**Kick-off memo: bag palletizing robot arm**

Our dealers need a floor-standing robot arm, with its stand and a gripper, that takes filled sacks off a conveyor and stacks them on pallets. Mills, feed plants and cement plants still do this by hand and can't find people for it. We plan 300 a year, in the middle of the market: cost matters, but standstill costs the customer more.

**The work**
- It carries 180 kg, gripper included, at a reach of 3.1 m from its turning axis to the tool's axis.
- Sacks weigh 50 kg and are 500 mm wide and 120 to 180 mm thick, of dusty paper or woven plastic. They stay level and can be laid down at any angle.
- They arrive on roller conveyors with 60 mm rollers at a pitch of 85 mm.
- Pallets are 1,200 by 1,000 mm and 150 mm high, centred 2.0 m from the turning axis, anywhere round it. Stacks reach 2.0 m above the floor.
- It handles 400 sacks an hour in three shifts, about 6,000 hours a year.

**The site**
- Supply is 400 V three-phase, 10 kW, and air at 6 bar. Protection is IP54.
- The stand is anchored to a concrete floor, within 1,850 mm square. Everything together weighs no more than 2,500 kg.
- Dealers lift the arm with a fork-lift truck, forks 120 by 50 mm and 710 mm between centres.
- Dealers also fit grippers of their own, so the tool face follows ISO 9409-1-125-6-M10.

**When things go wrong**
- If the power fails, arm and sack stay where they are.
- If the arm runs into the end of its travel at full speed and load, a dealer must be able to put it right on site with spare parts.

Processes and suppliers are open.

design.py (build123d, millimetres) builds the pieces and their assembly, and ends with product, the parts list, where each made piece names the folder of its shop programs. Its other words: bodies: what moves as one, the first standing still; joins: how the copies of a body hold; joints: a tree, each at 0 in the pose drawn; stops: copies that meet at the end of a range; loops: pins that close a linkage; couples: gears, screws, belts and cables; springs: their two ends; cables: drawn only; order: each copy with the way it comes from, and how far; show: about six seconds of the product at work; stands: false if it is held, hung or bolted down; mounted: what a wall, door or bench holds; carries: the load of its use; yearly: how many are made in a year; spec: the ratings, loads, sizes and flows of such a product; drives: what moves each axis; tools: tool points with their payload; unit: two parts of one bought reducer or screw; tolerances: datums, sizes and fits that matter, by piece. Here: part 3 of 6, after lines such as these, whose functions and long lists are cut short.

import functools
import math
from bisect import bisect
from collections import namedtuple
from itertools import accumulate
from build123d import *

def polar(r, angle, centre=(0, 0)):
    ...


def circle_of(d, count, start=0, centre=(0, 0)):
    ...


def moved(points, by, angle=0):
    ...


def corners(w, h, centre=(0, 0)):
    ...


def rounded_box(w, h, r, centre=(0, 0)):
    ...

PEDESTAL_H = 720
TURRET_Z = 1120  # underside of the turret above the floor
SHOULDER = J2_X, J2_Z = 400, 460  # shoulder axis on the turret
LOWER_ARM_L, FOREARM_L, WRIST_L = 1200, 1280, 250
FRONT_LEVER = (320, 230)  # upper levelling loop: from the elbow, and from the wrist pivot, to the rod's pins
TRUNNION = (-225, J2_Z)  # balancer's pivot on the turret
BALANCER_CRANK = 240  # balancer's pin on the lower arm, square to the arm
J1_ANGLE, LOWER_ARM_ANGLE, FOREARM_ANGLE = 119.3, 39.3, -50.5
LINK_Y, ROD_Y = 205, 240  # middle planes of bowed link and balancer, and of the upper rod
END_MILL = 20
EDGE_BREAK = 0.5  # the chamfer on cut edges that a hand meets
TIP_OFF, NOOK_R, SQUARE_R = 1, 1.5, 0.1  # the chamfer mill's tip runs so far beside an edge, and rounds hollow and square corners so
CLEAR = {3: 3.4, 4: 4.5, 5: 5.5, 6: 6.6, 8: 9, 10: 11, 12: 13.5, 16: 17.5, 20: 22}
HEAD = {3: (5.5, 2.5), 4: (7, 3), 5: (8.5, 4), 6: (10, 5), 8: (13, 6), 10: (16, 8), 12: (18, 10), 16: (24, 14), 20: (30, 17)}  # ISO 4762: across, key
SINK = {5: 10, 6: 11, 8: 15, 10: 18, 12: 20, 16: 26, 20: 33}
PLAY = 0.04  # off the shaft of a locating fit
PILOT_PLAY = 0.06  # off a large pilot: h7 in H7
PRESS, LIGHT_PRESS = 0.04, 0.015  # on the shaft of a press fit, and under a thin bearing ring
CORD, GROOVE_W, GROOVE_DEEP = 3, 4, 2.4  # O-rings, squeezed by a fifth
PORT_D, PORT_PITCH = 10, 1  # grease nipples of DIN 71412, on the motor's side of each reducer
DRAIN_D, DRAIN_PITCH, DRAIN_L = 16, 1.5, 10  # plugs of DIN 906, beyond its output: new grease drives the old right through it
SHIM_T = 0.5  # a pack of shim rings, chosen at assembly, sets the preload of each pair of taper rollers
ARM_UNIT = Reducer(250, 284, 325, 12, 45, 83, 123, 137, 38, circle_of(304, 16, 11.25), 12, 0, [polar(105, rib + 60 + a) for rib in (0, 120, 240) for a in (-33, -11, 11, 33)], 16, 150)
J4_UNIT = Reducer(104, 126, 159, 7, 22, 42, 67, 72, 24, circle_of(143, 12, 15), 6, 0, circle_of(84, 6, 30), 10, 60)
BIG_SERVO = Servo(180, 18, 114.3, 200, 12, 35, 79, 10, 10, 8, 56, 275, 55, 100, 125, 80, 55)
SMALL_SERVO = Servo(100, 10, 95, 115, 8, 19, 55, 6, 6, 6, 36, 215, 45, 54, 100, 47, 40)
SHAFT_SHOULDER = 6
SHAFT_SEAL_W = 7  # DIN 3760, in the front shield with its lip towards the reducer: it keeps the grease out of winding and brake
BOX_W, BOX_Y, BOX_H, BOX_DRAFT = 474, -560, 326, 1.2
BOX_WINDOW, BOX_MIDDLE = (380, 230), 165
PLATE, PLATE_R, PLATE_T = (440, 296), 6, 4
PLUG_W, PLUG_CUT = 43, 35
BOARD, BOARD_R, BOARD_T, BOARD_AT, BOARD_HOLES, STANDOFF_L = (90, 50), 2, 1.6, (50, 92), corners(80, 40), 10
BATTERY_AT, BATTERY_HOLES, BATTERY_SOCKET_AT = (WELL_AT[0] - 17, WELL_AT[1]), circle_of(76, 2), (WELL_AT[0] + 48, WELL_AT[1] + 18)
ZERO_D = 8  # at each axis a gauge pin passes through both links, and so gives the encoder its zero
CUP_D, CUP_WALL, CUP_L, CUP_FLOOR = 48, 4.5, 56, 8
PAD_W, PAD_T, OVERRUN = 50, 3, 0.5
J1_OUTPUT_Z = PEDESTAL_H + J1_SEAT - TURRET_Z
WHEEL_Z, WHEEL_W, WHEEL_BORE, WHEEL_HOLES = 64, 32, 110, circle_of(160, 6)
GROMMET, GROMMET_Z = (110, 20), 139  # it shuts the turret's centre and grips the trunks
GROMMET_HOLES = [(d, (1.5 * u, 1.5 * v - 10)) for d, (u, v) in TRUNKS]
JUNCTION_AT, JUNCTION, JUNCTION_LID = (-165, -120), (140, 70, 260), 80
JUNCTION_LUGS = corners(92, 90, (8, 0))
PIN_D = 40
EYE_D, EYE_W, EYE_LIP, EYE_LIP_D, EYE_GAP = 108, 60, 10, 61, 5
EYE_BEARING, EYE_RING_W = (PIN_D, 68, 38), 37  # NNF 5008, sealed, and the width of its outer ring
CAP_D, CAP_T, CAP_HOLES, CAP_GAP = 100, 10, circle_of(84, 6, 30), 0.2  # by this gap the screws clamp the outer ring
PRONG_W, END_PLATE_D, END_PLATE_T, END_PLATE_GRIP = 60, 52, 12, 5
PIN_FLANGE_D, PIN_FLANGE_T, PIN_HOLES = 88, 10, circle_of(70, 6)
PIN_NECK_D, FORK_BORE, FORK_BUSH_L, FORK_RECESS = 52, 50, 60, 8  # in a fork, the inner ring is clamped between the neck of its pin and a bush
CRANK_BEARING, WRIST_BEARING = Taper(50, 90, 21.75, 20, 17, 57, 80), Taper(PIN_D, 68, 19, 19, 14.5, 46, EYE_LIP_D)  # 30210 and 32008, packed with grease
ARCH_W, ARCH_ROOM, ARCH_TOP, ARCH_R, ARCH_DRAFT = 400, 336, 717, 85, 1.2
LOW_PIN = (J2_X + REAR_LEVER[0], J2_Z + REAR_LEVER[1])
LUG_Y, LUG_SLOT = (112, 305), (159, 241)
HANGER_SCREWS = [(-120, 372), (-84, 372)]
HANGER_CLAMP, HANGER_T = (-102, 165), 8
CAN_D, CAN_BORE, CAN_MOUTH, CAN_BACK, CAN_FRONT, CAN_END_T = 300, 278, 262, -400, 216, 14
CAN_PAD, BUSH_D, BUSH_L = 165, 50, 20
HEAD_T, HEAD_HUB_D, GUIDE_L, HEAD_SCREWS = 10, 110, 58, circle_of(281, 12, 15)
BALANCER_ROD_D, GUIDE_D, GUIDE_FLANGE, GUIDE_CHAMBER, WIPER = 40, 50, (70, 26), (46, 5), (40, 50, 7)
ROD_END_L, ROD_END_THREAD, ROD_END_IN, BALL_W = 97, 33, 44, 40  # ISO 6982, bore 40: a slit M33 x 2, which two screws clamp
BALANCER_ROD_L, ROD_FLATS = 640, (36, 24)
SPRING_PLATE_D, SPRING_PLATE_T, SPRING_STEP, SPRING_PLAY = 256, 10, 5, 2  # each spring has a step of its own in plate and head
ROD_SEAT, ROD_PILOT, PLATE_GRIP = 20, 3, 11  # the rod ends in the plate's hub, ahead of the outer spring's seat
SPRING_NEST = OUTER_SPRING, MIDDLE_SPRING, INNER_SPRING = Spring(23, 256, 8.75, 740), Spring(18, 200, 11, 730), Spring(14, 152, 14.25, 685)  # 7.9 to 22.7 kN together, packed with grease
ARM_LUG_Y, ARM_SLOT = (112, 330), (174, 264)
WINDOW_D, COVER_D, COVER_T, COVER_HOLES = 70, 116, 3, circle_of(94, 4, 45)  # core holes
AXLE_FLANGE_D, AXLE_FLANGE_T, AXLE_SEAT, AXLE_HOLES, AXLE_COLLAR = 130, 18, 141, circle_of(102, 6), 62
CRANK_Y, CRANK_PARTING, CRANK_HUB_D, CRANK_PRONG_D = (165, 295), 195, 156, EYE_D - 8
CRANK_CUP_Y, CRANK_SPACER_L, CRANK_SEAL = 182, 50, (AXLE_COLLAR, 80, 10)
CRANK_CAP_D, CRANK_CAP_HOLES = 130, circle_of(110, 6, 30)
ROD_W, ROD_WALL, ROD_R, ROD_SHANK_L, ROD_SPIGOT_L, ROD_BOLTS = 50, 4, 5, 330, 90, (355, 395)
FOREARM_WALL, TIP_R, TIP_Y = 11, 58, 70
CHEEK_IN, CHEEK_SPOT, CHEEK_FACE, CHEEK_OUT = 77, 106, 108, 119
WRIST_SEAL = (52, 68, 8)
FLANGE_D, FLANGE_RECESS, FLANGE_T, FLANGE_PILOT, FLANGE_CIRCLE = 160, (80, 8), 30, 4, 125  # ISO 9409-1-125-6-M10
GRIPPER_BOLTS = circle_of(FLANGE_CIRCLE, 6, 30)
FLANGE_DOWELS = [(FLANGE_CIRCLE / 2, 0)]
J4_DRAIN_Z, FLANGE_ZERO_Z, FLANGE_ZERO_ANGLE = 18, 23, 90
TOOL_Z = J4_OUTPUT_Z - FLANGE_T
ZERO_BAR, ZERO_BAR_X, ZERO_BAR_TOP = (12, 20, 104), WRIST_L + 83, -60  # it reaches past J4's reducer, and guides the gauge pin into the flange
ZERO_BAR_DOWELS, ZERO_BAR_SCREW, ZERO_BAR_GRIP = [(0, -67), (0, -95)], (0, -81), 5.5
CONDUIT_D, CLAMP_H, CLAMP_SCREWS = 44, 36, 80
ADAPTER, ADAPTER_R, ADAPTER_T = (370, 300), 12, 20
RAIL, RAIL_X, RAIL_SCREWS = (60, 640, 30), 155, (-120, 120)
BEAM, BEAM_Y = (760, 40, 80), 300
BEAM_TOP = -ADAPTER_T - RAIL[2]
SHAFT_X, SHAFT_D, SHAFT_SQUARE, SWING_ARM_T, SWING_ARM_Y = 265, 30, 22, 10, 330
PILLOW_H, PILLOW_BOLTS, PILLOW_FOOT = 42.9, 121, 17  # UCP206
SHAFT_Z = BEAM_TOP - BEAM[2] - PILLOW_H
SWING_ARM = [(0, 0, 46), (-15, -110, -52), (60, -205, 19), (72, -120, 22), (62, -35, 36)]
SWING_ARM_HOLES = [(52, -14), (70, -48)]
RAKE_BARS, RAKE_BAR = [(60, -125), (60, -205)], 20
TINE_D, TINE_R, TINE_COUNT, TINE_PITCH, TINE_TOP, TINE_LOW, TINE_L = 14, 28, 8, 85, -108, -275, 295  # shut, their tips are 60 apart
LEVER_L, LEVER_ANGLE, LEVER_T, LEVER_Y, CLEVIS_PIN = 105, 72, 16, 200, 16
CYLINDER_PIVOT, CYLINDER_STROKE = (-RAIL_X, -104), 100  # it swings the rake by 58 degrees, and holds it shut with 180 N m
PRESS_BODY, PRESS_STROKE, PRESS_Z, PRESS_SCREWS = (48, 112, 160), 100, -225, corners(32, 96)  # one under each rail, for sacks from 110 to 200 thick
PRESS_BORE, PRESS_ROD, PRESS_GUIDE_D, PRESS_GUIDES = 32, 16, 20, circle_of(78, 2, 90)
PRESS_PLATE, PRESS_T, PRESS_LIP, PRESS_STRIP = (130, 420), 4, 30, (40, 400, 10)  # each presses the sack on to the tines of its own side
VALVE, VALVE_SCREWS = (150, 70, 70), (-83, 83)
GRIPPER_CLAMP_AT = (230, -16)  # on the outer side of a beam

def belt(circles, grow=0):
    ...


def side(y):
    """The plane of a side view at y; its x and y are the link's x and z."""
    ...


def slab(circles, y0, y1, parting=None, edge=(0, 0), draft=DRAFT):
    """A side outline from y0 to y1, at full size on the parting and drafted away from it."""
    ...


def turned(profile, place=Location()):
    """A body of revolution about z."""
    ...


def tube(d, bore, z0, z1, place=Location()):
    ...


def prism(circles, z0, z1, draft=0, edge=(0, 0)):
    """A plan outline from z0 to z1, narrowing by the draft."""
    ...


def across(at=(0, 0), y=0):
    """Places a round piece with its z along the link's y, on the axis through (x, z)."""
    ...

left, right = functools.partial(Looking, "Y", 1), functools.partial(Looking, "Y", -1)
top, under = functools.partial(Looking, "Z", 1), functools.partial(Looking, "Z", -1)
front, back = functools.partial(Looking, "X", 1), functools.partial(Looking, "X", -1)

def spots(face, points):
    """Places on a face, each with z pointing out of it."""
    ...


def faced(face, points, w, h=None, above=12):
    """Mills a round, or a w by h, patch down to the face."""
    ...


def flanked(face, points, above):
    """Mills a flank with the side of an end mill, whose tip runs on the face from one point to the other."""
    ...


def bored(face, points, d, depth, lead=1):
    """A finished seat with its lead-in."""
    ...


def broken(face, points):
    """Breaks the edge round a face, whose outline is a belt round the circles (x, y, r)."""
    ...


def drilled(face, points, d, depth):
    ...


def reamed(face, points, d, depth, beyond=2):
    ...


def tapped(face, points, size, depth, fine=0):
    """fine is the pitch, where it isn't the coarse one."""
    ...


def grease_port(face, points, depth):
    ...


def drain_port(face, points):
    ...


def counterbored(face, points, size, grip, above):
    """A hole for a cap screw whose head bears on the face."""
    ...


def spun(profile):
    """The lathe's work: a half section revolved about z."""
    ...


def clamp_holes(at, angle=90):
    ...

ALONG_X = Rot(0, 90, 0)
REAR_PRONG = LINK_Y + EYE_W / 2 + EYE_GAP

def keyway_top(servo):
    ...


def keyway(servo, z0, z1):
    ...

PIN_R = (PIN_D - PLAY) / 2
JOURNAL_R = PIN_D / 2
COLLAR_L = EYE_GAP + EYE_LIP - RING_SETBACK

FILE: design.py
def end_plate(d):
    with BuildPart() as plate:
        spun([(CLEAR[10] / 2, 0), (d / 2, 0, -0.5), (d / 2, END_PLATE_T, -1.5), (SINK[10] / 2, END_PLATE_T), (SINK[10] / 2, END_PLATE_GRIP), (CLEAR[10] / 2, END_PLATE_GRIP)])
    return plate.part


def make_end_plate():
    return end_plate(END_PLATE_D)


def make_crank_end_plate():
    return end_plate(CRANK_BEARING.cone_seat)


def make_small_end_plate():
    return end_plate(WRIST_BEARING.cone_seat)


def cap(d, spigot, spigot_l, room, floor, holes, bore=0):
    """A bearing cap on its seat; the spigot's end bears on the outer ring."""
    with BuildPart() as lid:
        spun([(room / 2, -spigot_l), ((spigot - PLAY) / 2, -spigot_l, -0.5), ((spigot - PLAY) / 2, 0), (d / 2, 0), (d / 2, CAP_T, -1.5), (bore / 2, CAP_T), (bore / 2, floor), (room / 2, floor)])
        counterbored(top(CAP_T - 5.5), holes, 5, CAP_T - 4, 6)
    return lid.part


CAP_SPIGOT_L = EYE_W - EYE_LIP - EYE_RING_W + CAP_GAP
CRANK_MOUTH = CRANK_Y[1] + 2
CRANK_FAR_CUP = CRANK_CUP_Y + 2 * CRANK_BEARING.width + CRANK_SPACER_L


def make_bearing_cap():
    return cap(CAP_D, EYE_BEARING[1], CAP_SPIGOT_L, EYE_LIP_D, 4, CAP_HOLES)


def make_open_bearing_cap():
    return cap(CAP_D, EYE_BEARING[1], CAP_SPIGOT_L, EYE_LIP_D, 4, CAP_HOLES, FORK_BORE + 2)


def make_crank_cap():
    return cap(CRANK_CAP_D, CRANK_BEARING.od, CRANK_MOUTH - CRANK_FAR_CUP - SHIM_T, CRANK_SEAL[1], 0, CRANK_CAP_HOLES)


NECK_R, FORK_NECK_R = (PIN_NECK_D - PLAY) / 2, (FORK_BORE - PLAY) / 2
TIGHT_R = (PIN_D + PRESS) / 2


def flanged_pin(length, neck, neck_r):
    with BuildPart() as pin:
        spun([(0, -length), (PIN_R, -length, -1), (PIN_R, -neck), (neck_r, -neck, -0.5), (neck_r, 0), (PIN_FLANGE_D / 2, 0), (PIN_FLANGE_D / 2, PIN_FLANGE_T, -1), (0, PIN_FLANGE_T)])
        counterbored(top(PIN_FLANGE_T - 6.5), PIN_HOLES, 6, PIN_FLANGE_T - 5, 7)
        if neck_r == FORK_NECK_R:
            tapped(under(-length), [(0, 0)], 10, 23)
    return pin.part


def make_fork_pin():
    neck = LUG_Y[1] - FORK_RECESS - REAR_PRONG + COLLAR_L
    return flanged_pin(neck + EYE_BEARING[2] + FORK_BUSH_L - 0.5, neck, FORK_NECK_R)


def make_balancer_pin():
    neck = ARM_LUG_Y[1] - FORK_RECESS - LINK_Y - BALL_W / 2
    return flanged_pin(neck + BALL_W + FORK_BUSH_L - 0.5, neck, FORK_NECK_R)


def make_trunnion_pin():
    return flanged_pin(ARCH_W / 2 - CAN_PAD + BUSH_L - 1, ARCH_W / 2 - CAN_PAD - 0.3, NECK_R)


def ring(d, bore, length, lead=0.5):
    with BuildPart() as part:
        spun([(bore / 2, 0, -0.5), (d / 2, 0, -lead), (d / 2, length, -lead), (bore / 2, length, -0.5)])
    return part.part


def make_fork_bush():
    return ring(2 * FORK_NECK_R, PIN_D, FORK_BUSH_L)


CONE_SETBACK = CRANK_BEARING.width - CRANK_BEARING.cone


def make_crank_axle():
    r, shoulder, end = (AXLE_FLANGE_D - PILOT_PLAY) / 2, CRANK_CUP_Y + CONE_SETBACK - AXLE_SEAT, CRANK_FAR_CUP - CONE_SETBACK - AXLE_SEAT - 0.5
    with BuildPart() as axle:
        spun([(0, 0), (r, 0, -1), (r, AXLE_FLANGE_T, -0.5), (AXLE_COLLAR / 2 + 1, AXLE_FLANGE_T, 3), (AXLE_COLLAR / 2 + 1, AXLE_FLANGE_T + 5), (AXLE_COLLAR / 2, AXLE_FLANGE_T + 5), (AXLE_COLLAR / 2, shoulder - 5, -0.5), (CRANK_BEARING.cone_seat / 2, shoulder - 5), (CRANK_BEARING.cone_seat / 2, shoulder), (CRANK_BEARING.bore / 2, shoulder), (CRANK_BEARING.bore / 2, end, -1), (0, end)])
        tapped(top(end), [(0, 0)], 10, 23)
        counterbored(top(AXLE_FLANGE_T - 10.5), AXLE_HOLES, 10, AXLE_FLANGE_T - 9, 11)
    return axle.part


def make_crank_spacer():
    return ring(AXLE_COLLAR, CRANK_BEARING.bore + 0.2, CRANK_SPACER_L)


WRIST_CUP_Y = CHEEK_OUT - CAP_SPIGOT_L - SHIM_T


def make_wrist_axle():
    end = WRIST_CUP_Y - 1
    with BuildPart() as axle:
        spun([(0, -end), (JOURNAL_R, -end, -1), (JOURNAL_R, -TIP_Y), (TIGHT_R, -TIP_Y), (TIGHT_R, TIP_Y), (JOURNAL_R, TIP_Y), (JOURNAL_R, end, -1), (0, end)])
        tapped(top(end), [(0, 0)], 10, 23)
        tapped(under(-end), [(0, 0)], 10, 23)
    return axle.part


def make_wrist_spacer():
    return ring(WRIST_SEAL[0], PIN_D + 0.1, WRIST_CUP_Y - WRIST_BEARING.width - TIP_Y)


ROD_TUBE_FROM = ROD_SHANK_L + 1


def make_rod_tube():
    with BuildPart() as rod:
        with BuildSketch(Plane.YZ.offset(ROD_TUBE_FROM)):
            RectangleRounded(ROD_W, ROD_W, ROD_R)
            RectangleRounded(ROD_W - 2 * ROD_WALL, ROD_W - 2 * ROD_WALL, ROD_R - ROD_WALL, mode=Mode.SUBTRACT)
        extrude(amount=FOREARM_L - 2 * ROD_TUBE_FROM)
        drilled(left(ROD_W / 2), [(x, 0) for bolt in ROD_BOLTS for x in (bolt, FOREARM_L - bolt)], 10.2, ROD_W + 2)
    return rod.part


def make_crush_cup():
    r = CUP_D / 2
    with BuildPart() as cup:
        spun([(0, 0), (r, 0, -0.5), (r, CUP_L, -1.5), (r - CUP_WALL, CUP_L), (r - CUP_WALL, CUP_FLOOR), (0, CUP_FLOOR)])  # the first fold starts at the rim's chamfer
        drilled(under(0), [(0, 0)], CLEAR[10], CUP_FLOOR + 2)
    return cup.part


def make_zero_bar():
    thick = ZERO_BAR[0]
    with BuildPart() as bar:
        with Locations((0, 0, ZERO_BAR_TOP)):
            Box(*ZERO_BAR, align=(Align.MIN, Align.CENTER, Align.MAX))
        reamed(front(thick), ZERO_BAR_DOWELS, 6, thick + 2)
        reamed(front(thick), [(0, TOOL_Z + FLANGE_ZERO_Z)], ZERO_D, thick + 2)
        counterbored(front(ZERO_BAR_GRIP), [ZERO_BAR_SCREW], 6, ZERO_BAR_GRIP + 2, thick)
    return bar.part


def make_core_cover():
    with BuildPart() as cover:
        with BuildSketch():
            Circle(COVER_D / 2)
            with Locations(COVER_HOLES):
                Circle(CLEAR[6] / 2, mode=Mode.SUBTRACT)
        extrude(amount=COVER_T)
    return cover.part


def make_conduit_hanger():
    (x0, z), (x1, _) = HANGER_SCREWS
    x, low = HANGER_CLAMP
    with BuildPart() as hanger:
        add(prism([(x0, z, 13), (x - 48, z - 70, -30), (x - 4, low - CLAMP_SCREWS / 2, 12), (x + 4, low - CLAMP_SCREWS / 2, 12), (x + 48, z - 70, -30), (x1, z, 13)], 0, HANGER_T))
        with Locations(HANGER_SCREWS):
            Hole(CLEAR[8] / 2)
        tapped(top(HANGER_T), clamp_holes(HANGER_CLAMP), 6, HANGER_T + 2)
    return hanger.part


def make_tool_flange():
    pilot, rim, (recess, deep) = J4_UNIT.output / 2, FLANGE_D / 2, FLANGE_RECESS
    with BuildPart() as flange:
        spun([(0, deep), (recess / 2, deep), (recess / 2, 0, -0.5), (rim, 0, -1), (rim, FLANGE_T + FLANGE_PILOT, -1), (pilot, FLANGE_T + FLANGE_PILOT, -0.5), (pilot, FLANGE_T), (0, FLANGE_T)])
        counterbored(under(FLANGE_T - 11), J4_UNIT.output_holes, 10, 13, FLANGE_T - 10)
        tapped(under(0), GRIPPER_BOLTS, 10, 19)
        reamed(under(0), FLANGE_DOWELS, 10, 10)
        drilled(top(FLANGE_T), [(-15, 0)], 12, FLANGE_T - J4_DRAIN_Z + 5)
        drain_port(back(-rim), [(0, J4_DRAIN_Z)])
        drilled(back(-rim), [(0, J4_DRAIN_Z)], 8, rim - 16)
        reamed(front(rim, Rot(0, 0, FLANGE_ZERO_ANGLE)), [(0, FLANGE_ZERO_Z)], ZERO_D, 10, 0)
    return flange.part


# ================================================================ inside the balancer
def spring_pilot(spring):
    """The radius of a step that centres a spring from inside."""
    return (spring.outer - SPRING_PLAY) / 2 - spring.wire


def spring_steps(z, way):
    """The half section of the springs' seats and pilots, from the outer seat at z inwards."""
    return [p for k, spring in enumerate(SPRING_NEST) for p in ((spring_pilot(spring), z + way * k * SPRING_STEP), (spring_pilot(spring), z + way * (k + 1) * SPRING_STEP, -1))]


def make_balancer_head():
    spigot, r, hub, hub_end = (CAN_MOUTH - 0.1) / 2, CAN_D / 2 - 1, HEAD_HUB_D / 2, HEAD_T - GUIDE_L
    steps = spring_steps(-SPRING_STEP, -1)[::-1]
    with BuildPart() as head:
        spun([(GUIDE_D / 2, hub_end), (hub, hub_end, -1), (hub, steps[0][1]), *steps, (spigot, -SPRING_STEP, -1), (spigot, 0), (r, 0), (r, HEAD_T, -1), (GUIDE_D / 2, HEAD_T, -1)])
        drilled(top(HEAD_T), HEAD_SCREWS, CLEAR[8], HEAD_T + 2)
    return head.part


GUIDE_NIPPLE = back(-GUIDE_FLANGE[0] / 2), [(0, 12)]


def make_guide_bush():
    r, bore = GUIDE_D / 2 + PRESS, (BALANCER_ROD_D + 0.16) / 2  # the press and the rod's chrome take up 0.11 of the play
    (flange, high), (chamber, low) = GUIDE_FLANGE, GUIDE_CHAMBER
    with BuildPart() as bush:
        spun([
            (bore, -GUIDE_L, -1), (r, -GUIDE_L, -1), (r, 0), (flange / 2, 0), (flange / 2, high, -1),
            (WIPER[1] / 2, high, -0.5), (WIPER[1] / 2, high - WIPER[2]), (chamber / 2, high - WIPER[2]), (chamber / 2, low), (bore, low, -0.5)])
        grease_port(*GUIDE_NIPPLE, 11)
    return bush.part


def make_balancer_rod():
    r, thread, relief = BALANCER_ROD_D / 2, ROD_END_THREAD / 2, ROD_END_THREAD / 2 - 1.5
    with BuildPart() as rod:
        spun([(0, -BALANCER_ROD_L), (r, -BALANCER_ROD_L, -1), (r, 0, -1), (relief, 0), (relief, 5), (thread, 5), (thread, ROD_END_IN, -1.5), (0, ROD_END_IN)])
        tapped(under(-BALANCER_ROD_L), [(0, 0)], 20, 44)
        for face in (left(ROD_FLATS[0] / 2), right(-ROD_FLATS[0] / 2)):
            faced(face, [(0, -4 - ROD_FLATS[1] / 2)], 60, ROD_FLATS[1])
    return rod.part


def make_spring_plate():
    hole, sink, rod, seat, hub_top = CLEAR[20] / 2, SINK[20] / 2, (BALANCER_ROD_D + 0.1) / 2, ROD_SEAT - PLATE_GRIP, ROD_SEAT + ROD_PILOT
    with BuildPart() as plate:
        spun([
            (sink, -SPRING_PLATE_T), (SPRING_PLATE_D / 2, -SPRING_PLATE_T, -2), (SPRING_PLATE_D / 2, 0, -1), *spring_steps(0, 1)[:-1], (spring_pilot(INNER_SPRING), hub_top, -1),
            (rod, hub_top, -0.5), (rod, ROD_SEAT), (hole, ROD_SEAT), (hole, seat), (sink, seat)])
    return plate.part


BALANCER_PIN = polar(BALANCER_CRANK, LOWER_ARM_ANGLE + 90, SHOULDER)
BALANCER_L = math.dist(TRUNNION, BALANCER_PIN)
SPRING_SEAT = BALANCER_L - ROD_END_L - BALANCER_ROD_L - ROD_SEAT
SPRING_ENDS = {
    INNER_SPRING: (SPRING_SEAT + 2 * SPRING_STEP, CAN_FRONT - 3 * SPRING_STEP),
    MIDDLE_SPRING: (SPRING_SEAT + SPRING_STEP, CAN_FRONT - 2 * SPRING_STEP),
    OUTER_SPRING: (SPRING_SEAT, CAN_FRONT - SPRING_STEP),
}


def fitted_length(spring):
    return SPRING_ENDS[spring][1] - SPRING_ENDS[spring][0]


def coil_spring(spring):
    with BuildPart() as coil:
        add(tube(spring.outer, spring.outer - 2 * spring.wire, 0, fitted_length(spring)))
    return coil.part


def make_outer_spring():
    return coil_spring(OUTER_SPRING)


def make_middle_spring():
    return coil_spring(MIDDLE_SPRING)


def make_inner_spring():
    return coil_spring(INNER_SPRING)


# ================================================================ gripper
def both_ends(points):
    return points + [(-x, -y) for x, y in points]


ADAPTER_BOLTS = both_ends([(RAIL_X, y) for y in RAIL_SCREWS])
FOOT_HOLES = corners(40, 58)
FOOT_SCREWS = moved(FOOT_HOLES, (CYLINDER_PIVOT[0], LEVER_Y))
BEAM_BOLTS = (-15, 15)
PRESS_BOLTS = both_ends(moved(PRESS_SCREWS, (RAIL_X, 0)))


def make_adapter_plate():
    with BuildPart() as plate:
        with BuildSketch(Plane.XY.offset(-ADAPTER_T)):
            RectangleRounded(*ADAPTER, ADAPTER_R)
        extrude(amount=ADAPTER_T)
        for face in (top(0), under(-ADAPTER_T)):
            broken(face, rounded_box(*ADAPTER, ADAPTER_R))
        drilled(top(0), GRIPPER_BOLTS + ADAPTER_BOLTS, CLEAR[10], ADAPTER_T + 2)
        drilled(top(0), PRESS_BOLTS, CLEAR[8], ADAPTER_T + 2)
        bored(top(0), [(0, 0)], *FLANGE_RECESS, 0.5)
        reamed(top(0), FLANGE_DOWELS, 10, ADAPTER_T + 2)
    return plate.part


def make_centring_ring():
    return ring(FLANGE_RECESS[0] - PLAY, 60, 2 * FLANGE_RECESS[1] - 0.2)


def make_gripper_rail():
    with BuildPart() as rail:
        Box(*RAIL, align=(Align.CENTER, Align.CENTER, Align.MAX))
        for face in (top(0), under(-RAIL[2])):
            broken(face, rounded_box(*RAIL[:2], SQUARE_R))
        tapped(top(0), [(0, y) for y in RAIL_SCREWS], 10, RAIL[2] + 3)
        tapped(top(0), moved(FOOT_HOLES, (0, -LEVER_Y)), 8, RAIL[2] + 3)
        drilled(top(0), PRESS_SCREWS, CLEAR[8], RAIL[2] + 2)
        drilled(top(0), both_ends([(x, BEAM_Y) for x in BEAM_BOLTS]), CLEAR[10], RAIL[2] + 2)
    return rail.part


def make_cross_beam():
    with BuildPart() as beam:
        Box(*BEAM, align=(Align.CENTER, Align.CENTER, Align.MAX))
        for face in (left(BEAM[1] / 2), right(-BEAM[1] / 2)):
            broken(face, rounded_box(BEAM[0], BEAM[2], SQUARE_R, (0, -BEAM[2] / 2)))
        tapped(top(0), both_ends([(RAIL_X + x, 0) for x in BEAM_BOLTS]), 10, 24)
        tapped(left(BEAM[1] / 2), [GRIPPER_CLAMP_AT], 10, 14)
        tapped(top(0), [(x, 0) for x in VALVE_SCREWS], 6, 14)
        tapped(under(-BEAM[2]), both_ends(circle_of(PILLOW_BOLTS, 2, 0, (SHAFT_X, 0))), 16, 33)
    return beam.part


SHAFT_END = SWING_ARM_Y + SWING_ARM_T - 0.5


def make_rake_shaft():
    with BuildPart() as shaft:
        Cylinder(SHAFT_D / 2, 2 * SHAFT_END)
        for face in (front(SHAFT_SQUARE / 2), left(SHAFT_SQUARE / 2), back(-SHAFT_SQUARE / 2), right(-SHAFT_SQUARE / 2)):
            faced(face, [(0, way * (SWING_ARM_Y + 12)) for way in (1, -1)], 44, 24)
        tapped(top(SHAFT_END), [(0, 0)], 10, 23)
        tapped(under(-SHAFT_END), [(0, 0)], 10, 23)
    return shaft.part


def make_swing_arm():
    with BuildPart() as arm:
        add(prism(SWING_ARM, 0, SWING_ARM_T))
        with BuildSketch():
            RectangleRounded(SHAFT_SQUARE + 0.3, SHAFT_SQUARE + 0.3, 0.5)
            with Locations(RAKE_BARS + SWING_ARM_HOLES):
                Circle(CLEAR[8] / 2)
        extrude(amount=SWING_ARM_T, mode=Mode.SUBTRACT)
    return arm.part


def make_rake_lever():
    with BuildPart() as lever:
        add(prism([(0, 0, 30), (LEVER_L, 0, 17)], 0, LEVER_T))
        Hole(SHAFT_D / 2 + 0.15)
        reamed(top(LEVER_T), [(LEVER_L, 0)], CLEVIS_PIN, LEVER_T + 2)
    return lever.part


TINES = [TINE_PITCH * (k - (TINE_COUNT - 1) / 2) for k in range(TINE_COUNT)]


def make_rake_bar():
    with BuildPart() as bar:
        Box(RAKE_BAR, 2 * SWING_ARM_Y, RAKE_BAR)
        drilled(top(RAKE_BAR / 2), [(0, y) for y in TINES], TINE_D + 0.3, RAKE_BAR + 2)
        tapped(left(SWING_ARM_Y), [(0, 0)], 8, 17)
        tapped(right(-SWING_ARM_Y), [(0, 0)], 8, 17)
    return bar.part


def make_tine():
    with BuildPart() as tine:
        with BuildLine():
            FilletPolyline((0, 0, TINE_TOP), (0, 0, TINE_LOW), (-TINE_L, 0, TINE_LOW), radius=TINE_R)
        with BuildSketch(Plane.XY.offset(TINE_TOP)):
            Circle(TINE_D / 2)
        sweep()
        chamfer(tine.faces().filter_by(GeomType.PLANE).edges(), 2)
    return tine.part


PRESS_BEND_R, PRESS_BEND = 6, 45


def make_press_plate():
    half, inner, outer = PRESS_PLATE[1] / 2, PRESS_BEND_R, PRESS_BEND_R + PRESS_T
    with BuildPart() as plate:
        with BuildSketch(Plane.YZ):
            with BuildLine():
                root, tip = [[polar(r, PRESS_BEND - 90, at) for r in (outer, inner)] for at in ((half, outer), polar(PRESS_LIP, PRESS_BEND, (half, outer)))]
                Polyline((half, PRESS_T), (0, PRESS_T), (0, 0), (half, 0))
                RadiusArc((half, 0), root[0], -outer)
                Polyline(root[0], tip[0], tip[1], root[1])
                RadiusArc(root[1], (half, PRESS_T), inner)
            make_face()
            mirror(about=Plane.YZ)
        extrude(amount=PRESS_PLATE[0] / 2, both=True)
        lip = [(half, outer, outer), *((*polar(SQUARE_R * math.sqrt(2), PRESS_BEND + way * 135, at), SQUARE_R) for at, way in zip(tip, (1, -1))), (half, outer, -inner)]
        for face in (front(PRESS_PLATE[0] / 2), back(-PRESS_PLATE[0] / 2)):
            broken(face, lip + [(-y, z, r) for y, z, r in lip[::-1]])
        off, ends = EDGE_BREAK / math.sqrt(2), [way * (PRESS_PLATE[0] + END_MILL) / 2 for way in (-1, 1)]
        for way in (1, -1):
            flanked(top(tip[1][1] - off), [(x, way * tip[1][0]) for x in ends], 1)
            flanked(top(tip[0][1] - 1), [(x, way * (tip[0][0] - off + END_MILL / 2)) for x in ends], 2)
        with Locations(PRESS_SCREWS):
            Hole(CLEAR[8] / 2)
    return plate.part


# ================================================================ bought parts
def holes(points, d, z0, z1):
    add([tube(d, 0, z0, z1, Pos(*p)) for p in points], mode=Mode.SUBTRACT)


def hexagon(flats, z0, z1, mode=Mode.ADD):
    add(Solid.extrude(Face(Wire.make_polygon([(*p, z0) for p in circle_of(flats / math.cos(math.pi / 6), 6)])), (0, 0, z1 - z0)), mode=mode)


def block(w, d, z0, z1, at=(0, 0), r=0, mode=Mode.ADD):
    add(prism(rounded_box(w, d, r, at), z0, z1) if r else Pos(at[0] - w / 2, at[1] - d / 2, z0) * Solid.make_box(w, d, z1 - z0), mode=mode)


@functools.cache
def cap_screw(size, length):
    across_head, key = HEAD[size]
    with BuildPart() as screw:
        add(turned([(0, -length), (size / 2, -length, -0.3), (size / 2, 0), (across_head / 2, 0), (across_head / 2, size, -size / 12), (0, size)]))
        hexagon(key, 0.45 * size, size, Mode.SUBTRACT)
    return screw.part


def nut(size, flats, high):
    with BuildPart() as part:
        hexagon(flats, 0, high)
        holes([(0, 0)], size, 0, high)
    return part.part


def lock_nut(size, flats, high, overall):
    with BuildPart() as part:
        hexagon(flats, 0, high)
        add(turned([(0, high), (flats / 2 - 0.5, high), (flats / 2 - 0.5, overall, -1), (0, overall)]))
        holes([(0, 0)], size, 0, overall)
    return part.part


def round_part(profile):
    with BuildPart() as part:
        add(turned(profile))
    return part.part


def sleeve(d, bore, length):
    return round_part([(bore / 2, 0), (d / 2, 0), (d / 2, length), (bore / 2, length)])


def dowel(d, length):
    return round_part([(0, 0), (d / 2, 0, -d / 10), (d / 2, length, -d / 10), (0, length)])


def diamond_pin(d, length, head, play=PLAY / 4):
    """Its head is relieved along x, so that it takes up the scatter in its distance from a round dowel."""
    with BuildPart() as pin:
        add(dowel(d + PRESS / 2, length))
        with BuildSketch(Plane.XY.offset(length)) as relief:
            Circle(d)
            Polygon((0.4 * d, 0), (0, 0.75 * d), (-0.4 * d, 0), (0, -0.75 * d), mode=Mode.SUBTRACT)
        extrude(relief.sketch, -head, mode=Mode.SUBTRACT)
        add(tube(2 * d, d - play, length - head, length), mode=Mode.SUBTRACT)
    return pin.part


def o_ring(d, cord=CORD):
    with BuildPart() as seal:
        Torus(d / 2, cord / 2)
    return seal.part


def plate_seal(size):
    path = belt(rounded_box(*size)).outer_wire()
    with BuildPart() as seal:
        with BuildSketch(Plane(path @ 0, z_dir=path % 0)):
            Circle(CORD / 2)
        sweep(path=path)
    return seal.part


def lip_seal(bore, seat, wide):
    od = seat + 0.3  # DIN 3760's allowance for the press fit
    return round_part([(bore / 2, 0), (od / 2, 0), (od / 2, wide), (od / 2 - 2, wide), (od / 2 - 2, 2), (bore / 2 + 2.5, 2), (bore / 2 + 2.5, wide - 1), (bore / 2, wide - 2)])


def bearing_outer(bore, od, wide, rib=1.97):
    r, race = od / 2 - (od - bore) * 0.25, od / 2 - (od - bore) * 0.15
    return round_part([(r, 0), (od / 2, 0), (od / 2, wide), (r, wide), (r, wide - rib), (race, wide - rib), (race, rib), (r, rib)])


def bearing_inner(bore, od, wide):
    r, race = bore / 2 + (od - bore) * 0.15, od / 2 - (od - bore) * 0.15 - 0.03
    return round_part([(bore / 2, 0), (r, 0), (r, 2), (race, 2), (race, wide - 2), (r, wide - 2), (r, wide), (bore / 2, wide)])


def race_of(taper, z):
    return taper.od / 2 - (taper.od - taper.bore) * 0.2 + z * 0.27


def taper_cup(taper):
    return round_part([(race_of(taper, 0), 0), (taper.od / 2, 0), (taper.od / 2, taper.cup), (race_of(taper, taper.cup), taper.cup)])


def taper_cone(taper):
    low, rib = taper.width - taper.cone, taper.bore / 2 + (taper.od - taper.bore) * 0.17
    return round_part([(taper.bore / 2, low), (rib, low), (rib, 3), (race_of(taper, 3) - 0.04, 3), (race_of(taper, taper.cup) - 0.04, taper.cup), (rib + 2, taper.cup + 2), (rib + 2, taper.width), (taper.bore / 2, taper.width)])


# ---------------------------------------------------------------- reducers
def main_bearing_size(unit):
    """Its bore, its width, and where the two stand."""
    wide = round(unit.length * 0.16)
    return unit.output - 2 * round(unit.output * 0.08), wide, (round(unit.length * 0.3), unit.length - wide - 8)


def pilot_r(unit, d):
    return (d - (PLAY if unit is J4_UNIT else PILOT_PLAY)) / 2

def reducer_case(unit):
    bore, r, flange, groove = unit.output / 2 + 0.5, pilot_r(unit, unit.body), unit.flange / 2, unit.seat + 7
    with BuildPart() as case:
        add(turned([(bore, unit.nose), (r, unit.nose, -1), (r, unit.collar), (flange, unit.collar, -1), (flange, unit.seat), (r, unit.seat), (r, groove - 2), (r - GROOVE_DEEP, groove - 2), (r - GROOVE_DEEP, groove + 2), (r, groove + 2), (r, unit.tail, -1), (r - 7, unit.tail), (r - 7, unit.tail - 11), (bore, unit.tail - 11)]))
        add([Pos(0, 0, z) * main_bearing(unit) for z in main_bearing_size(unit)[2]], mode=Mode.SUBTRACT)
        holes(unit.case_holes, CLEAR[unit.case_screw], unit.collar, unit.seat)
        if unit.sink:
            holes(unit.case_holes, SINK[unit.case_screw], unit.collar, unit.collar + unit.sink)
    return case.part


def output_thread(unit):
    return round(1.8 * unit.output_screw)


def reducer_output(unit):
    bore, wide, places = main_bearing_size(unit)
    with BuildPart() as carrier:
        add(turned([(0, 0), (pilot_r(unit, unit.output), 0, -1), (pilot_r(unit, unit.output), unit.length), (0, unit.length)]))
        add([tube(unit.output + 2, bore - 0.06, z - 0.03, z + wide + 0.03) for z in places], mode=Mode.SUBTRACT)
        holes([(0, 0)], unit.bore, 0, unit.length)
        holes([(0, 0)], unit.seal - 12, 0, 2)
        holes(circle_of((unit.bore + unit.seal - 12) / 2, 3, 60), (unit.seal - unit.bore) / 5, 0, unit.length)  # the grease's way along the cranks
        if unit is ARM_UNIT:
            holes([(0, 0)], 62, unit.length - 22, unit.length)
        add(tube(unit.seal + GROOVE_W, unit.seal - GROOVE_W, 0, GROOVE_DEEP), mode=Mode.SUBTRACT)
        holes(unit.output_holes, unit.output_screw, 0, output_thread(unit))
    return carrier.part


def main_bearing(unit):
    bore, wide, _ = main_bearing_size(unit)
    return tube(unit.output + 8, bore, 0, wide)


J1_INPUT_TOP = WHEEL_Z - J1_OUTPUT_Z


def j1_input():
    with BuildPart() as hub:
        add(turned([(53, 60), (68, 60), (68, J1_INPUT_TOP - 15), (90, J1_INPUT_TOP - 15), (90, J1_INPUT_TOP), ((WHEEL_BORE - PLAY) / 2, J1_INPUT_TOP), ((WHEEL_BORE - PLAY) / 2, J1_INPUT_TOP + 8, -0.5), (53, J1_INPUT_TOP + 8)]))
        holes(WHEEL_HOLES, 8, J1_INPUT_TOP - 15, J1_INPUT_TOP)
    return hub.part


def input_gear(servo, unit, hub, end):
    """The reducer's input pinion on its long hub, bored and keyed for the motor's shaft."""
    floor, stem, hole = servo.shaft_l + 1, unit.bore / 2 - 1, CLEAR[servo.shaft_screw] / 2
    with BuildPart() as gear:
        add(turned([(servo.shaft / 2, SHAFT_SHOULDER, -0.5), (hub / 2, SHAFT_SHOULDER), (hub / 2, floor + 10, -2), (stem, floor + 10), (stem, end, -1), (hole, end), (hole, floor), (servo.shaft / 2, floor)]))
        keyway(servo, SHAFT_SHOULDER, floor)
    return gear.part


ARM_INPUT_END, J4_INPUT_END = 190, 141


# ---------------------------------------------------------------- servo motors
Layout = namedtuple("Layout", "journal wide shield coil stack rear brake room")


def inside(servo):
    wide, coil = round(servo.bearing * 0.23), servo.frame // 9
    stack = -(wide + 14) - coil - 3
    rear = stack - servo.stack - coil - 3
    return Layout(servo.shaft + 5 + (servo is SMALL_SERVO), wide, -(wide + 14), coil, stack, rear, rear - wide - 4, round(servo.frame * 0.44))


def servo_sockets(servo):
    """The mouths of the power and the encoder socket."""
    return (0, servo.frame / 2 + 30, 35 - servo.length), (0, servo.frame * 0.3 + 25, -servo.length - servo.cap / 2)


def servo_housing(servo):
    lay, bolts, end = inside(servo), circle_of(servo.circle, 4, 45), -servo.length
    seat, hole, cap_r = servo.bearing / 2, lay.journal / 2 + 0.3, servo.frame * 0.3
    with BuildPart() as housing:
        block(servo.frame, servo.frame, end, 0, r=servo.frame // 12)
        for x, y in bolts:
            block(60, 60, end - 1, -servo.flange, [v + math.copysign(28 - HEAD[servo.screw][0] / 2, v) for v in (x, y)], HEAD[servo.screw][0] / 2 + 2, Mode.SUBTRACT)
        for z in (lay.shield, lay.rear, lay.brake):
            add(prism(rounded_box(servo.frame + 9, servo.frame + 9, 5), z - 1, z + 1) - tube(servo.frame * 1.04, 0, z - 2, z + 2), mode=Mode.SUBTRACT)
        add(turned([(0, 0), ((servo.pilot - PLAY) / 2, 0), ((servo.pilot - PLAY) / 2, 3, -0.5), (0, 3)]))
        add(turned([(0, end), (cap_r, end), (cap_r, end - servo.cap, 6), (0, end - servo.cap)]))
        for (x, y, z), d in zip(servo_sockets(servo), (servo.frame / 5 + 4, 22)):
            add(tube(d, 0, y - 36, y, across((x, z))))
        add(turned([(0, 4), (servo.seal / 2, 4), (servo.seal / 2, -SHAFT_SEAL_W), (hole, -SHAFT_SEAL_W), (hole, lay.shield + lay.wide), (seat, lay.shield + lay.wide), (seat, lay.shield), (lay.room, lay.shield), (lay.room, lay.rear), (seat, lay.rear), (seat, lay.rear - lay.wide), (hole, lay.rear - lay.wide), (hole, lay.brake), (lay.room, lay.brake), (lay.room, end + 5), (8, end + 5), (8, end), (cap_r - 3, end), (cap_r - 3, end - servo.cap + 5), (0, end - servo.cap + 5)]), mode=Mode.SUBTRACT)
        holes(bolts, CLEAR[servo.screw], -servo.flange, 0)
        if servo is BIG_SERVO:
            add(tube(MOTOR_SEAL + GROOVE_W, MOTOR_SEAL - GROOVE_W, -GROOVE_DEEP, 0), mode=Mode.SUBTRACT)
    return housing.part


MOTOR_SEAL = 128


def servo_stator(servo):
    lay, gap = inside(servo), servo.rotor / 2 + 0.8
    z0, z1 = lay.stack - servo.stack, lay.stack
    return round_part([(gap, z0), (gap + 2, z0), (gap + 2, z0 - lay.coil, 3), (lay.room - 5, z0 - lay.coil, 3), (lay.room - 5, z0), (lay.room, z0), (lay.room, z1), (lay.room - 5, z1), (lay.room - 5, z1 + lay.coil, 3), (gap + 2, z1 + lay.coil, 3), (gap + 2, z1), (gap, z1)])


KEY_FROM = SHAFT_SHOULDER + 6


def servo_rotor(servo):
    lay, r = inside(servo), (servo.shaft - 0.02) / 2
    journal, z0, z1 = lay.journal / 2 - 0.02, lay.stack - servo.stack, lay.stack
    with BuildPart() as rotor:
        add(turned([(0, servo.shaft_l), (r, servo.shaft_l, -1), (r, SHAFT_SHOULDER), (journal, SHAFT_SHOULDER), (journal, lay.shield - 0.05), (journal + 3, lay.shield - 0.05), (journal + 3, z1), (servo.rotor / 2, z1), (servo.rotor / 2, z0), (journal + 3, z0), (journal + 3, lay.rear + 0.05), (journal, lay.rear + 0.05), (journal, 8 - servo.length), (4.5, 8 - servo.length), (4.5, -servo.length - 25), (0, -servo.length - 25)]))
        holes([(0, 0)], servo.shaft_screw, servo.shaft_l - 2.8 * servo.shaft_screw, servo.shaft_l)
        add(shaft_key(servo), mode=Mode.SUBTRACT)
    return rotor.part


def shaft_key(servo):
    high, r = keyway_top(servo) - 0.3, servo.key_w / 2 - 0.01
    return Solid.extrude(Plane.YZ.offset(high) * belt([(0, KEY_FROM + r, r), (0, KEY_FROM + servo.key_l - r, r)]), (-servo.key_h, 0, 0))


def servo_bearing(servo):
    return sleeve(servo.bearing, inside(servo).journal, inside(servo).wide)


def servo_seal(servo):
    return lip_seal(inside(servo).journal - PLAY, servo.seal, SHAFT_SEAL_W)


def servo_brake(servo):
    lay = inside(servo)
    return round_part([(lay.journal / 2 + 0.2, lay.brake), (lay.room - 4, lay.brake), (lay.room - 4, 9 - servo.length, -2), (lay.journal / 2 + 0.2, 9 - servo.length)])


def servo_encoder(servo):
    return round_part([(4.6, -servo.length), (24, -servo.length), (24, -servo.length - 32, -2), (0, -servo.length - 32), (0, -servo.length - 26), (4.6, -servo.length - 26)])


# ---------------------------------------------------------------- balancer's rod end, stops and fittings
ROD_END_CLAMP, ROD_END_W = [(14 - ROD_END_L, y) for y in (-30, 30)], 32
ROD_END_NIPPLE = Rot(0, 0, -120) * Pos(44.5, 0, 0) * ALONG_X


def rod_end_housing():
    half, thread_end = ROD_END_W / 2, ROD_END_IN + 2 - ROD_END_L
    with BuildPart() as eye:
        add(tube(89, 0, -half, half))
        add(turned([(0, -ROD_END_L), (23.5, -ROD_END_L, -1), (23.5, -52), (14, -36), (0, -36)], ALONG_X))
        block(26, 80, -half + 3, half - 3, (ROD_END_CLAMP[0][0], 0), 10)
        add([tube(ROD_END_THREAD, 0, -ROD_END_L, thread_end, ALONG_X), tube(PORT_D, 0, -7, 1, ROD_END_NIPPLE), tube(3, 0, -20, 0, ROD_END_NIPPLE)], mode=Mode.SUBTRACT)
        block(2 * (ROD_END_IN - 4), 82, -1, 1, (-ROD_END_L, 0), mode=Mode.SUBTRACT)
        holes(ROD_END_CLAMP, 10, -half, 0)
        holes(ROD_END_CLAMP, CLEAR[10], 0, half)
        Sphere(26.5, mode=Mode.SUBTRACT)
        holes([(0, 0)], 48, -half, half)
    return eye.part


def rod_end_ball():
    with BuildPart() as ball:
        Sphere(26.45)
        Cylinder(23, BALL_W)
        holes([(0, 0)], PIN_D, -BALL_W, BALL_W)
    return ball.part


GREASE_NIPPLE_D = 10  # thread, major diameter
GREASE_NIPPLE_DEEP = 5.5  # length of the thread
GREASE_NIPPLE_AF = 11  # hexagon, across flats
GREASE_NIPPLE_BODY = 3  # height of the hexagon
GREASE_NIPPLE_ANGLE = 0  # the head's lean from the thread's axis
GREASE_NIPPLE_Z = 3  # height at which the head's axis leaves the thread's
GREASE_NIPPLE_OUT = 0  # along the head's axis to its foot
GREASE_NIPPLE_HEAD = 6.5  # diameter of the head's bead, which the coupler grips


def make_grease_nipple_nipple():
    lean = math.radians(GREASE_NIPPLE_ANGLE)
    along = (math.sin(lean), 0, math.cos(lean))
    with BuildPart() as nipple:
        Cylinder(GREASE_NIPPLE_D / 2, GREASE_NIPPLE_DEEP, align=(Align.CENTER, Align.CENTER, Align.MAX))
        chamfer(nipple.edges().group_by(Axis.Z)[0], 0.6)
        with BuildSketch():
            RegularPolygon(GREASE_NIPPLE_AF / 2, 6, major_radius=False, rotation=30)  # a flat faces +x
        extrude(amount=GREASE_NIPPLE_BODY)
        with BuildSketch(Plane(origin=(0, 0, GREASE_NIPPLE_Z), x_dir=(along[2], 0, -along[0]), z_dir=(0, -1, 0))):  # half the head
            f = GREASE_NIPPLE_OUT
            Polygon((0, 0), (3, 0), (3, f), (2.45, f + 1.4), (2.45, f + 2.8), (GREASE_NIPPLE_HEAD / 2, f + 3.8), (GREASE_NIPPLE_HEAD / 2, f + 4.9), (1.6, f + 7.5), (0, f + 7.5), align=None)
        revolve(axis=Axis((0, 0, GREASE_NIPPLE_Z), along))
        with Locations(Plane(origin=(0, 0, GREASE_NIPPLE_Z), x_dir=(along[2], 0, -along[0]), z_dir=along).offset(GREASE_NIPPLE_OUT + 7.5)):
            Cylinder(1, 1, mode=Mode.SUBTRACT)
            with Locations((0, 0, -0.9)):
                Sphere(0.9)  # the ball that closes it
        with Locations((0, 0, -GREASE_NIPPLE_DEEP)):
            Cylinder(1.25, GREASE_NIPPLE_DEEP + GREASE_NIPPLE_Z, align=(Align.CENTER, Align.CENTER, Align.MIN), mode=Mode.SUBTRACT)
    return nipple.part


def drain_plug():
    with BuildPart() as plug:
        add(turned([(0, -DRAIN_L), (DRAIN_D / 2, -DRAIN_L, -1), (DRAIN_D / 2, 0, -0.5), (0, 0)]))
        hexagon(8, -5, 0, Mode.SUBTRACT)
    return plug.part


def stop_pad():
    with BuildPart() as pad:
        block(PAD_W, PAD_W, 0, PAD_T, r=5)
    return pad.part


def conduit_ring():
    return tube(CONDUIT_D + 16, CONDUIT_D + 2, -15, 15, across((0, CLAMP_H)))


def conduit_clamp():
    with BuildPart() as clamp:
        block(CLAMP_SCREWS + 20, 28, 0, 8, r=6)
        block(36, 26, 0, 13)
        add(conduit_ring())
        holes(clamp_holes((0, 0), 0), CLEAR[6], 0, 8)
    return clamp.part


def post_clamp():
    with BuildPart() as clamp:
        add([tube(10, 0, -11, 0), tube(28, 0, 0, 12), conduit_ring()])
    return clamp.part


def cable_grommet():
    with BuildPart() as grommet:
        add(turned([(0, 0), (GROMMET[0] / 2, 0), (GROMMET[0] / 2, GROMMET[1], -2), (0, GROMMET[1])]))
        for d, at in GROMMET_HOLES:
            holes([at], d, 0, GROMMET[1])
    return grommet.part


Entry = namedtuple("Entry", "face at d")
ENTRY_L = 18
TRUNK_ENTRIES = [Entry(top(JUNCTION[2]), (x, y), d + 10) for (x, y), (d, _) in zip(((-50, -16), (-2, 0), (32, -10), (58, -10), (-16, -24)), GROMMET_HOLES)]
MOTOR_ENTRIES = {axis: [Entry(right(-JUNCTION[1] / 2), (x, z), d) for x, d in ((26, 28), (-8, 20))] for axis, z in (("J1", 62), ("J2", 28))}
EARTH_ENTRY, CONDUIT_NUT_D = Entry(back(-JUNCTION[0] / 2), (-20, 120), 14), CONDUIT_D + 12
CONDUIT_ELBOW = Location(Plane((-JUNCTION[0] / 2 - 14, -4, 36), z_dir=(-0.55, 0.8, -0.15)))


def junction_box():
    w, d, high = JUNCTION
    lid = (0, (JUNCTION_LID + high) / 2)
    with BuildPart() as box:
        block(w, d, 0, high, r=6)
        for at in JUNCTION_LUGS:
            block(18, 22, 0, 4, (at[0], at[1] * 0.92), 4)
        holes(JUNCTION_LUGS, CLEAR[6], 0, 4)
        add(slab(rounded_box(w - 14, high - JUNCTION_LID - 8, 6, lid), -d / 2 - 2, 0, draft=0))
        add([tube(8, 0, 0, 2, spot) for spot in spots(right(-d / 2 - 2), corners(w - 28, high - JUNCTION_LID - 24, lid))])
        add([tube(entry.d, 0, 0, ENTRY_L, spots(entry.face, [entry.at])[0]) for entry in (*TRUNK_ENTRIES, *MOTOR_ENTRIES["J1"], *MOTOR_ENTRIES["J2"], EARTH_ENTRY)])
        add(turned([(0, -CONDUIT_NUT_D / 2), (CONDUIT_NUT_D / 2, -CONDUIT_NUT_D / 2, 24), (CONDUIT_NUT_D / 2, ENTRY_L), (0, ENTRY_L)], CONDUIT_ELBOW))
    return box.part


def socket(plug):
    with BuildPart() as housing:
        block(PLUG_W, plug.length + 20, 0, 5, r=3)
        block(PLUG_CUT - 1, plug.length - 13, -20, 30, r=3)
        for way in (1, -1):  # the locking lever's arms, which catch in the hood
            add(Solid.extrude(side(-7) * Face(Wire.make_polygon([(way * (PLUG_W / 2 + x), z) for x, z in ((-2, 0), (1.6, 0), (1.6, 42), (0.6, 42), (-0.6, 38), (-0.6, 36), (0.1, 36), (0.1, 5), (-2, 5))])), (0, 14, 0)))
        holes(corners(32, plug.length + 10), CLEAR[4], 0, 5)
    return housing.part


GLAND_Z, GLAND_L = 52, 42


def hood(plug):
    with BuildPart() as housing:
        block(PLUG_W, plug.length, 12, 80, r=6)
        fillet(housing.faces().sort_by(Axis.Z)[-1].edges(), 4)
        for way in (1, -1):
            block(2, 16, 35.95, 43, (way * PLUG_W / 2, 0), mode=Mode.SUBTRACT)
        block(PLUG_CUT - 1, plug.length - 13, 12, 30, r=3, mode=Mode.SUBTRACT)
        add(turned([(0, -2), (plug.gland / 2 - 5, -2), (plug.gland / 2 - 5, 6), (plug.gland / 2, 6), (plug.gland / 2, GLAND_L, 8), (0, GLAND_L)], Pos(0, -plug.length / 2, GLAND_Z) * Rot(90, 0, 0)))
    return housing.part


def air_elbow():
    with BuildPart() as elbow:
        add([tube(12, 0, -18, 0), tube(15, 0, 0, 30), tube(14, 0, 0, 24, Pos(0, 0, 21) * ALONG_X)])
        hexagon(19, 0, 7)
    return elbow.part


def earth_lug():
    with BuildPart() as lug:
        add([prism([(0, 0, 5.5), (12, 0, 3)], 0, 2), tube(6.8, 0, 11.5, 20.5, Pos(0, 0, 3.4) * ALONG_X)])
        holes([(0, 0)], 6.4, 0, 2)
    return lug.part


def standoff():
    with BuildPart() as post:
        hexagon(5.5, 0, STANDOFF_L)
        add(tube(3, 0, -PLATE_T, 0))
        holes([(0, 0)], 3, STANDOFF_L - 7, STANDOFF_L)
    return post.part


def battery_pack():
    with BuildPart() as pack:
        block(60, 54, 0, 30, r=4)
        block(88, 14, 0, 4, r=3)
        holes(BATTERY_HOLES, CLEAR[4], 0, 4)
    return pack.part


BATTERY_SOCKET_IN, BATTERY_SOCKET_H = 14, 20


def battery_socket():
    with BuildPart() as socket_:
        add([tube(16, 0, -BATTERY_SOCKET_IN, 0), tube(14, 0, 0, BATTERY_SOCKET_H)])
        hexagon(19, 0, 5)
    return socket_.part


# ---------------------------------------------------------------- the gripper's bought parts
def pillow_housing():
    with BuildPart() as housing:
        block(165, 48, -PILLOW_H, PILLOW_FOOT - PILLOW_H, r=8)
        add(slab([(0, 0, 41), (-37, -28, 6), (37, -28, 6)], -13.5, 13.5, draft=0))
        add(tube(62, 0, -25, 25, across()), mode=Mode.SUBTRACT)
        holes(circle_of(PILLOW_BOLTS, 2), 17, -PILLOW_H, 0)
    return housing.part


PILLOW_RING_R, PILLOW_SCREW_Y = 20, 17.2


def pillow_insert():
    r = PILLOW_RING_R
    with BuildPart() as insert:
        add(turned([(SHAFT_D / 2, -15.9), (r, -15.9), (r, -9.5), (30.95, -9.5), (30.95, 9.5), (r, 9.5), (r, 22.2), (SHAFT_D / 2, 22.2)], across()))
        holes([(0, PILLOW_SCREW_Y)], 6, 0, r + 1)
    return insert.part


def set_screw():
    with BuildPart() as screw:
        add(turned([(0, -6), (3, -6, -0.8), (3, 0), (0, 0)]))
        hexagon(3, -3, 0, Mode.SUBTRACT)
    return screw.part


LEVER_PIN = polar(LEVER_L, LEVER_ANGLE, (SHAFT_X, SHAFT_Z))
CYLINDER_L = math.dist(CYLINDER_PIVOT, LEVER_PIN)
CYLINDER_BORE, CYLINDER_ROD, CYLINDER_W, CYLINDER_CAP, CYLINDER_EYE, FORK_W = 63, 20, 75, 40, 32, 35  # ISO 15552
CYLINDER_FRONT = CYLINDER_EYE + 121 + CYLINDER_STROKE
BORE_FROM, BORE_TO = CYLINDER_EYE + CYLINDER_CAP, CYLINDER_FRONT - CYLINDER_CAP


def cylinder_barrel():
    lengths = ((CYLINDER_W, CYLINDER_EYE, BORE_FROM), (CYLINDER_W - 3, BORE_FROM, BORE_TO), (CYLINDER_W, BORE_TO, CYLINDER_FRONT))
    with BuildPart() as barrel_:
        add([ALONG_X * prism(rounded_box(w, w, 8), x0, x1) for w, x0, x1 in lengths])
        add([tube(45, 0, CYLINDER_FRONT, CYLINDER_FRONT + 27, ALONG_X), slab([(0, 0, 17), (CYLINDER_EYE, -16, 4), (CYLINDER_EYE, 16, 4)], -LEVER_T / 2, LEVER_T / 2, draft=0)])
        add(tube(24, 0, -CYLINDER_W / 2 - 15, 0, across((BORE_TO + CYLINDER_CAP / 2, 0))))  # the end lock, which catches the rod when the rake is shut
        add([tube(CYLINDER_BORE, 0, BORE_FROM, BORE_TO, ALONG_X), tube(CYLINDER_ROD + 0.1, 0, BORE_TO, CYLINDER_L, ALONG_X), tube(CLEVIS_PIN, 0, -20, 20, across())], mode=Mode.SUBTRACT)
    return barrel_.part


def cylinder_rod():
    with BuildPart() as rod:
        add([tube(CYLINDER_BORE - 0.1, 0, BORE_FROM + CYLINDER_STROKE, BORE_TO, ALONG_X), tube(CYLINDER_ROD, 0, BORE_TO, CYLINDER_L - 50, ALONG_X)])
        block(84, FORK_W, -16, 16, (CYLINDER_L - 22, 0))
        block(64, LEVER_T + 0.6, -16, 16, (CYLINDER_L, 0), mode=Mode.SUBTRACT)
        add(tube(CLEVIS_PIN, 0, -20, 20, across((CYLINDER_L, 0))), mode=Mode.SUBTRACT)
    return rod.part


def cylinder_foot():
    high = BEAM_TOP - CYLINDER_PIVOT[1]
    with BuildPart() as foot:
        block(56, 78, high - 10, high, r=6)
        add([slab([(0, 0, 17), (20, high - 8, 4), (-20, high - 8, 4)], *sorted((way * (LEVER_T / 2 + 0.3), way * FORK_W / 2)), draft=0) for way in (1, -1)])
        add(tube(CLEVIS_PIN, 0, -20, 20, across()), mode=Mode.SUBTRACT)
        holes(FOOT_HOLES, CLEAR[8], high - 10, high)
    return foot.part


def shoulder_screw():
    with BuildPart() as screw:
        add(turned([(0, -FORK_W - 18), (6, -FORK_W - 18, -0.5), (6, -FORK_W), (CLEVIS_PIN / 2 - 0.025, -FORK_W), (CLEVIS_PIN / 2 - 0.025, 0), (12, 0), (12, 11, -0.8), (0, 11)]))
        hexagon(8, 5, 11, Mode.SUBTRACT)
    return screw.part


def press_body():
    low = BEAM_TOP - PRESS_BODY[2]
    with BuildPart() as body_:
        block(*PRESS_BODY[:2], low, BEAM_TOP, r=4)
        holes(PRESS_GUIDES, PRESS_GUIDE_D + 0.06, low, BEAM_TOP - 3)
        holes([(0, 0)], PRESS_BORE, low + 14, low + 34 + PRESS_STROKE)
        holes([(0, 0)], PRESS_ROD + 0.06, low, low + 15)
        holes(PRESS_SCREWS, 8, BEAM_TOP - 18, BEAM_TOP)
    return body_.part


def press_slide():
    piston = BEAM_TOP - PRESS_BODY[2] + 14 + PRESS_STROKE
    with BuildPart() as slide:
        block(*PRESS_BODY[:2], PRESS_Z, PRESS_Z + 12, r=4)
        add([tube(PRESS_GUIDE_D, 0, PRESS_Z + 12, BEAM_TOP - 5, Pos(*p)) for p in PRESS_GUIDES] + [tube(PRESS_ROD, 0, PRESS_Z + 12, piston), tube(PRESS_BORE - 0.1, 0, piston, piston + 20)])
        holes(PRESS_SCREWS, 8, PRESS_Z, PRESS_Z + 12)
    return slide.part


def press_strip():
    with BuildPart() as strip:
        block(*PRESS_STRIP[:2], 0, PRESS_STRIP[2])
    return strip.part


def valve_terminal():
    with BuildPart() as valves:
        block(VALVE_SCREWS[1] * 2 + 14, 30, 0, 5, r=4)
        block(*VALVE[:2], 0, VALVE[2] - 22, r=4)
        for x in (-48, 0, 48):
            block(42, VALVE[1] - 8, 0, VALVE[2], (x, 0), 3)
        holes([(x, 0) for x in VALVE_SCREWS], CLEAR[6], 0, 5)
    return valves.part


# ================================================================ where everything stands, in the order of assembly
def plus(a, b):
    return (a[0] + b[0], a[1] + b[1])


def slope_of(a, b):
    return math.degrees(math.atan2(b[1] - a[1], b[0] - a[0]))


def link(frame, at, angle=0, y=0):
    """The frame of a link that pivots at (x, z) and rises by angle."""
    return frame * Pos(at[0], y, at[1]) * Rot(0, -angle, 0)


ELBOW = polar(LOWER_ARM_L, LOWER_ARM_ANGLE, SHOULDER)
WRIST_PIVOT = polar(FOREARM_L, FOREARM_ANGLE, ELBOW)
BASE = Pos(0, 0, PEDESTAL_H)
PANEL = BASE * spots(right(BOX_Y), [(0, BOX_MIDDLE)])[0]
TURRET = Pos(0, 0, TURRET_Z) * Rot(0, 0, J1_ANGLE)
AT_SHOULDER = link(TURRET, SHOULDER)
LOWER_ARM = link(TURRET, SHOULDER, LOWER_ARM_ANGLE)
AT_ELBOW = LOWER_ARM * Pos(LOWER_ARM_L, 0, 0)
FOREARM = link(TURRET, ELBOW, FOREARM_ANGLE)
BELL_CRANK = link(TURRET, ELBOW)
BOWED_LINK = link(TURRET, LOW_PIN, LOWER_ARM_ANGLE)
UPPER_ROD = link(TURRET, plus(ELBOW, FRONT_LEVER), FOREARM_ANGLE, ROD_Y)
WRIST = link(TURRET, WRIST_PIVOT)
BALANCER = link(TURRET, TRUNNION, slope_of(TRUNNION, BALANCER_PIN), LINK_Y)
J4_AXIS = WRIST * Pos(WRIST_L, 0, 0)
GRIPPER = J4_AXIS * Pos(0, 0, TOOL_Z) * Rot(0, 0, -J1_ANGLE)
ORIGIN = [(0, 0)]
UP, DOWN, TO_LEFT, TO_RIGHT, AHEAD, ASTERN = (0, 0, 1), (0, 0, -1), (0, 1, 0), (0, -1, 0), (1, 0, 0), (-1, 0, 0)

places, bodies, joins, order, motors = {}, {"base": []}, [], [], {}


def point(frame, x=0, y=0, z=0):
    return [round(v, 4) for v in (frame * Pos(x, y, z)).position]


def heading(frame, way):
    return [round(v, 6) for v in ((frame * Pos(*way)).position - frame.position).normalized()]


def on(frame, face, points=ORIGIN):
    return [frame * spot for spot in spots(face, points)]


def copy_of(piece, body_name, place):
    places.setdefault(piece, []).append(place)
    bodies.setdefault(body_name, []).append(name := f"{piece}-{len(places[piece])}")
    return name
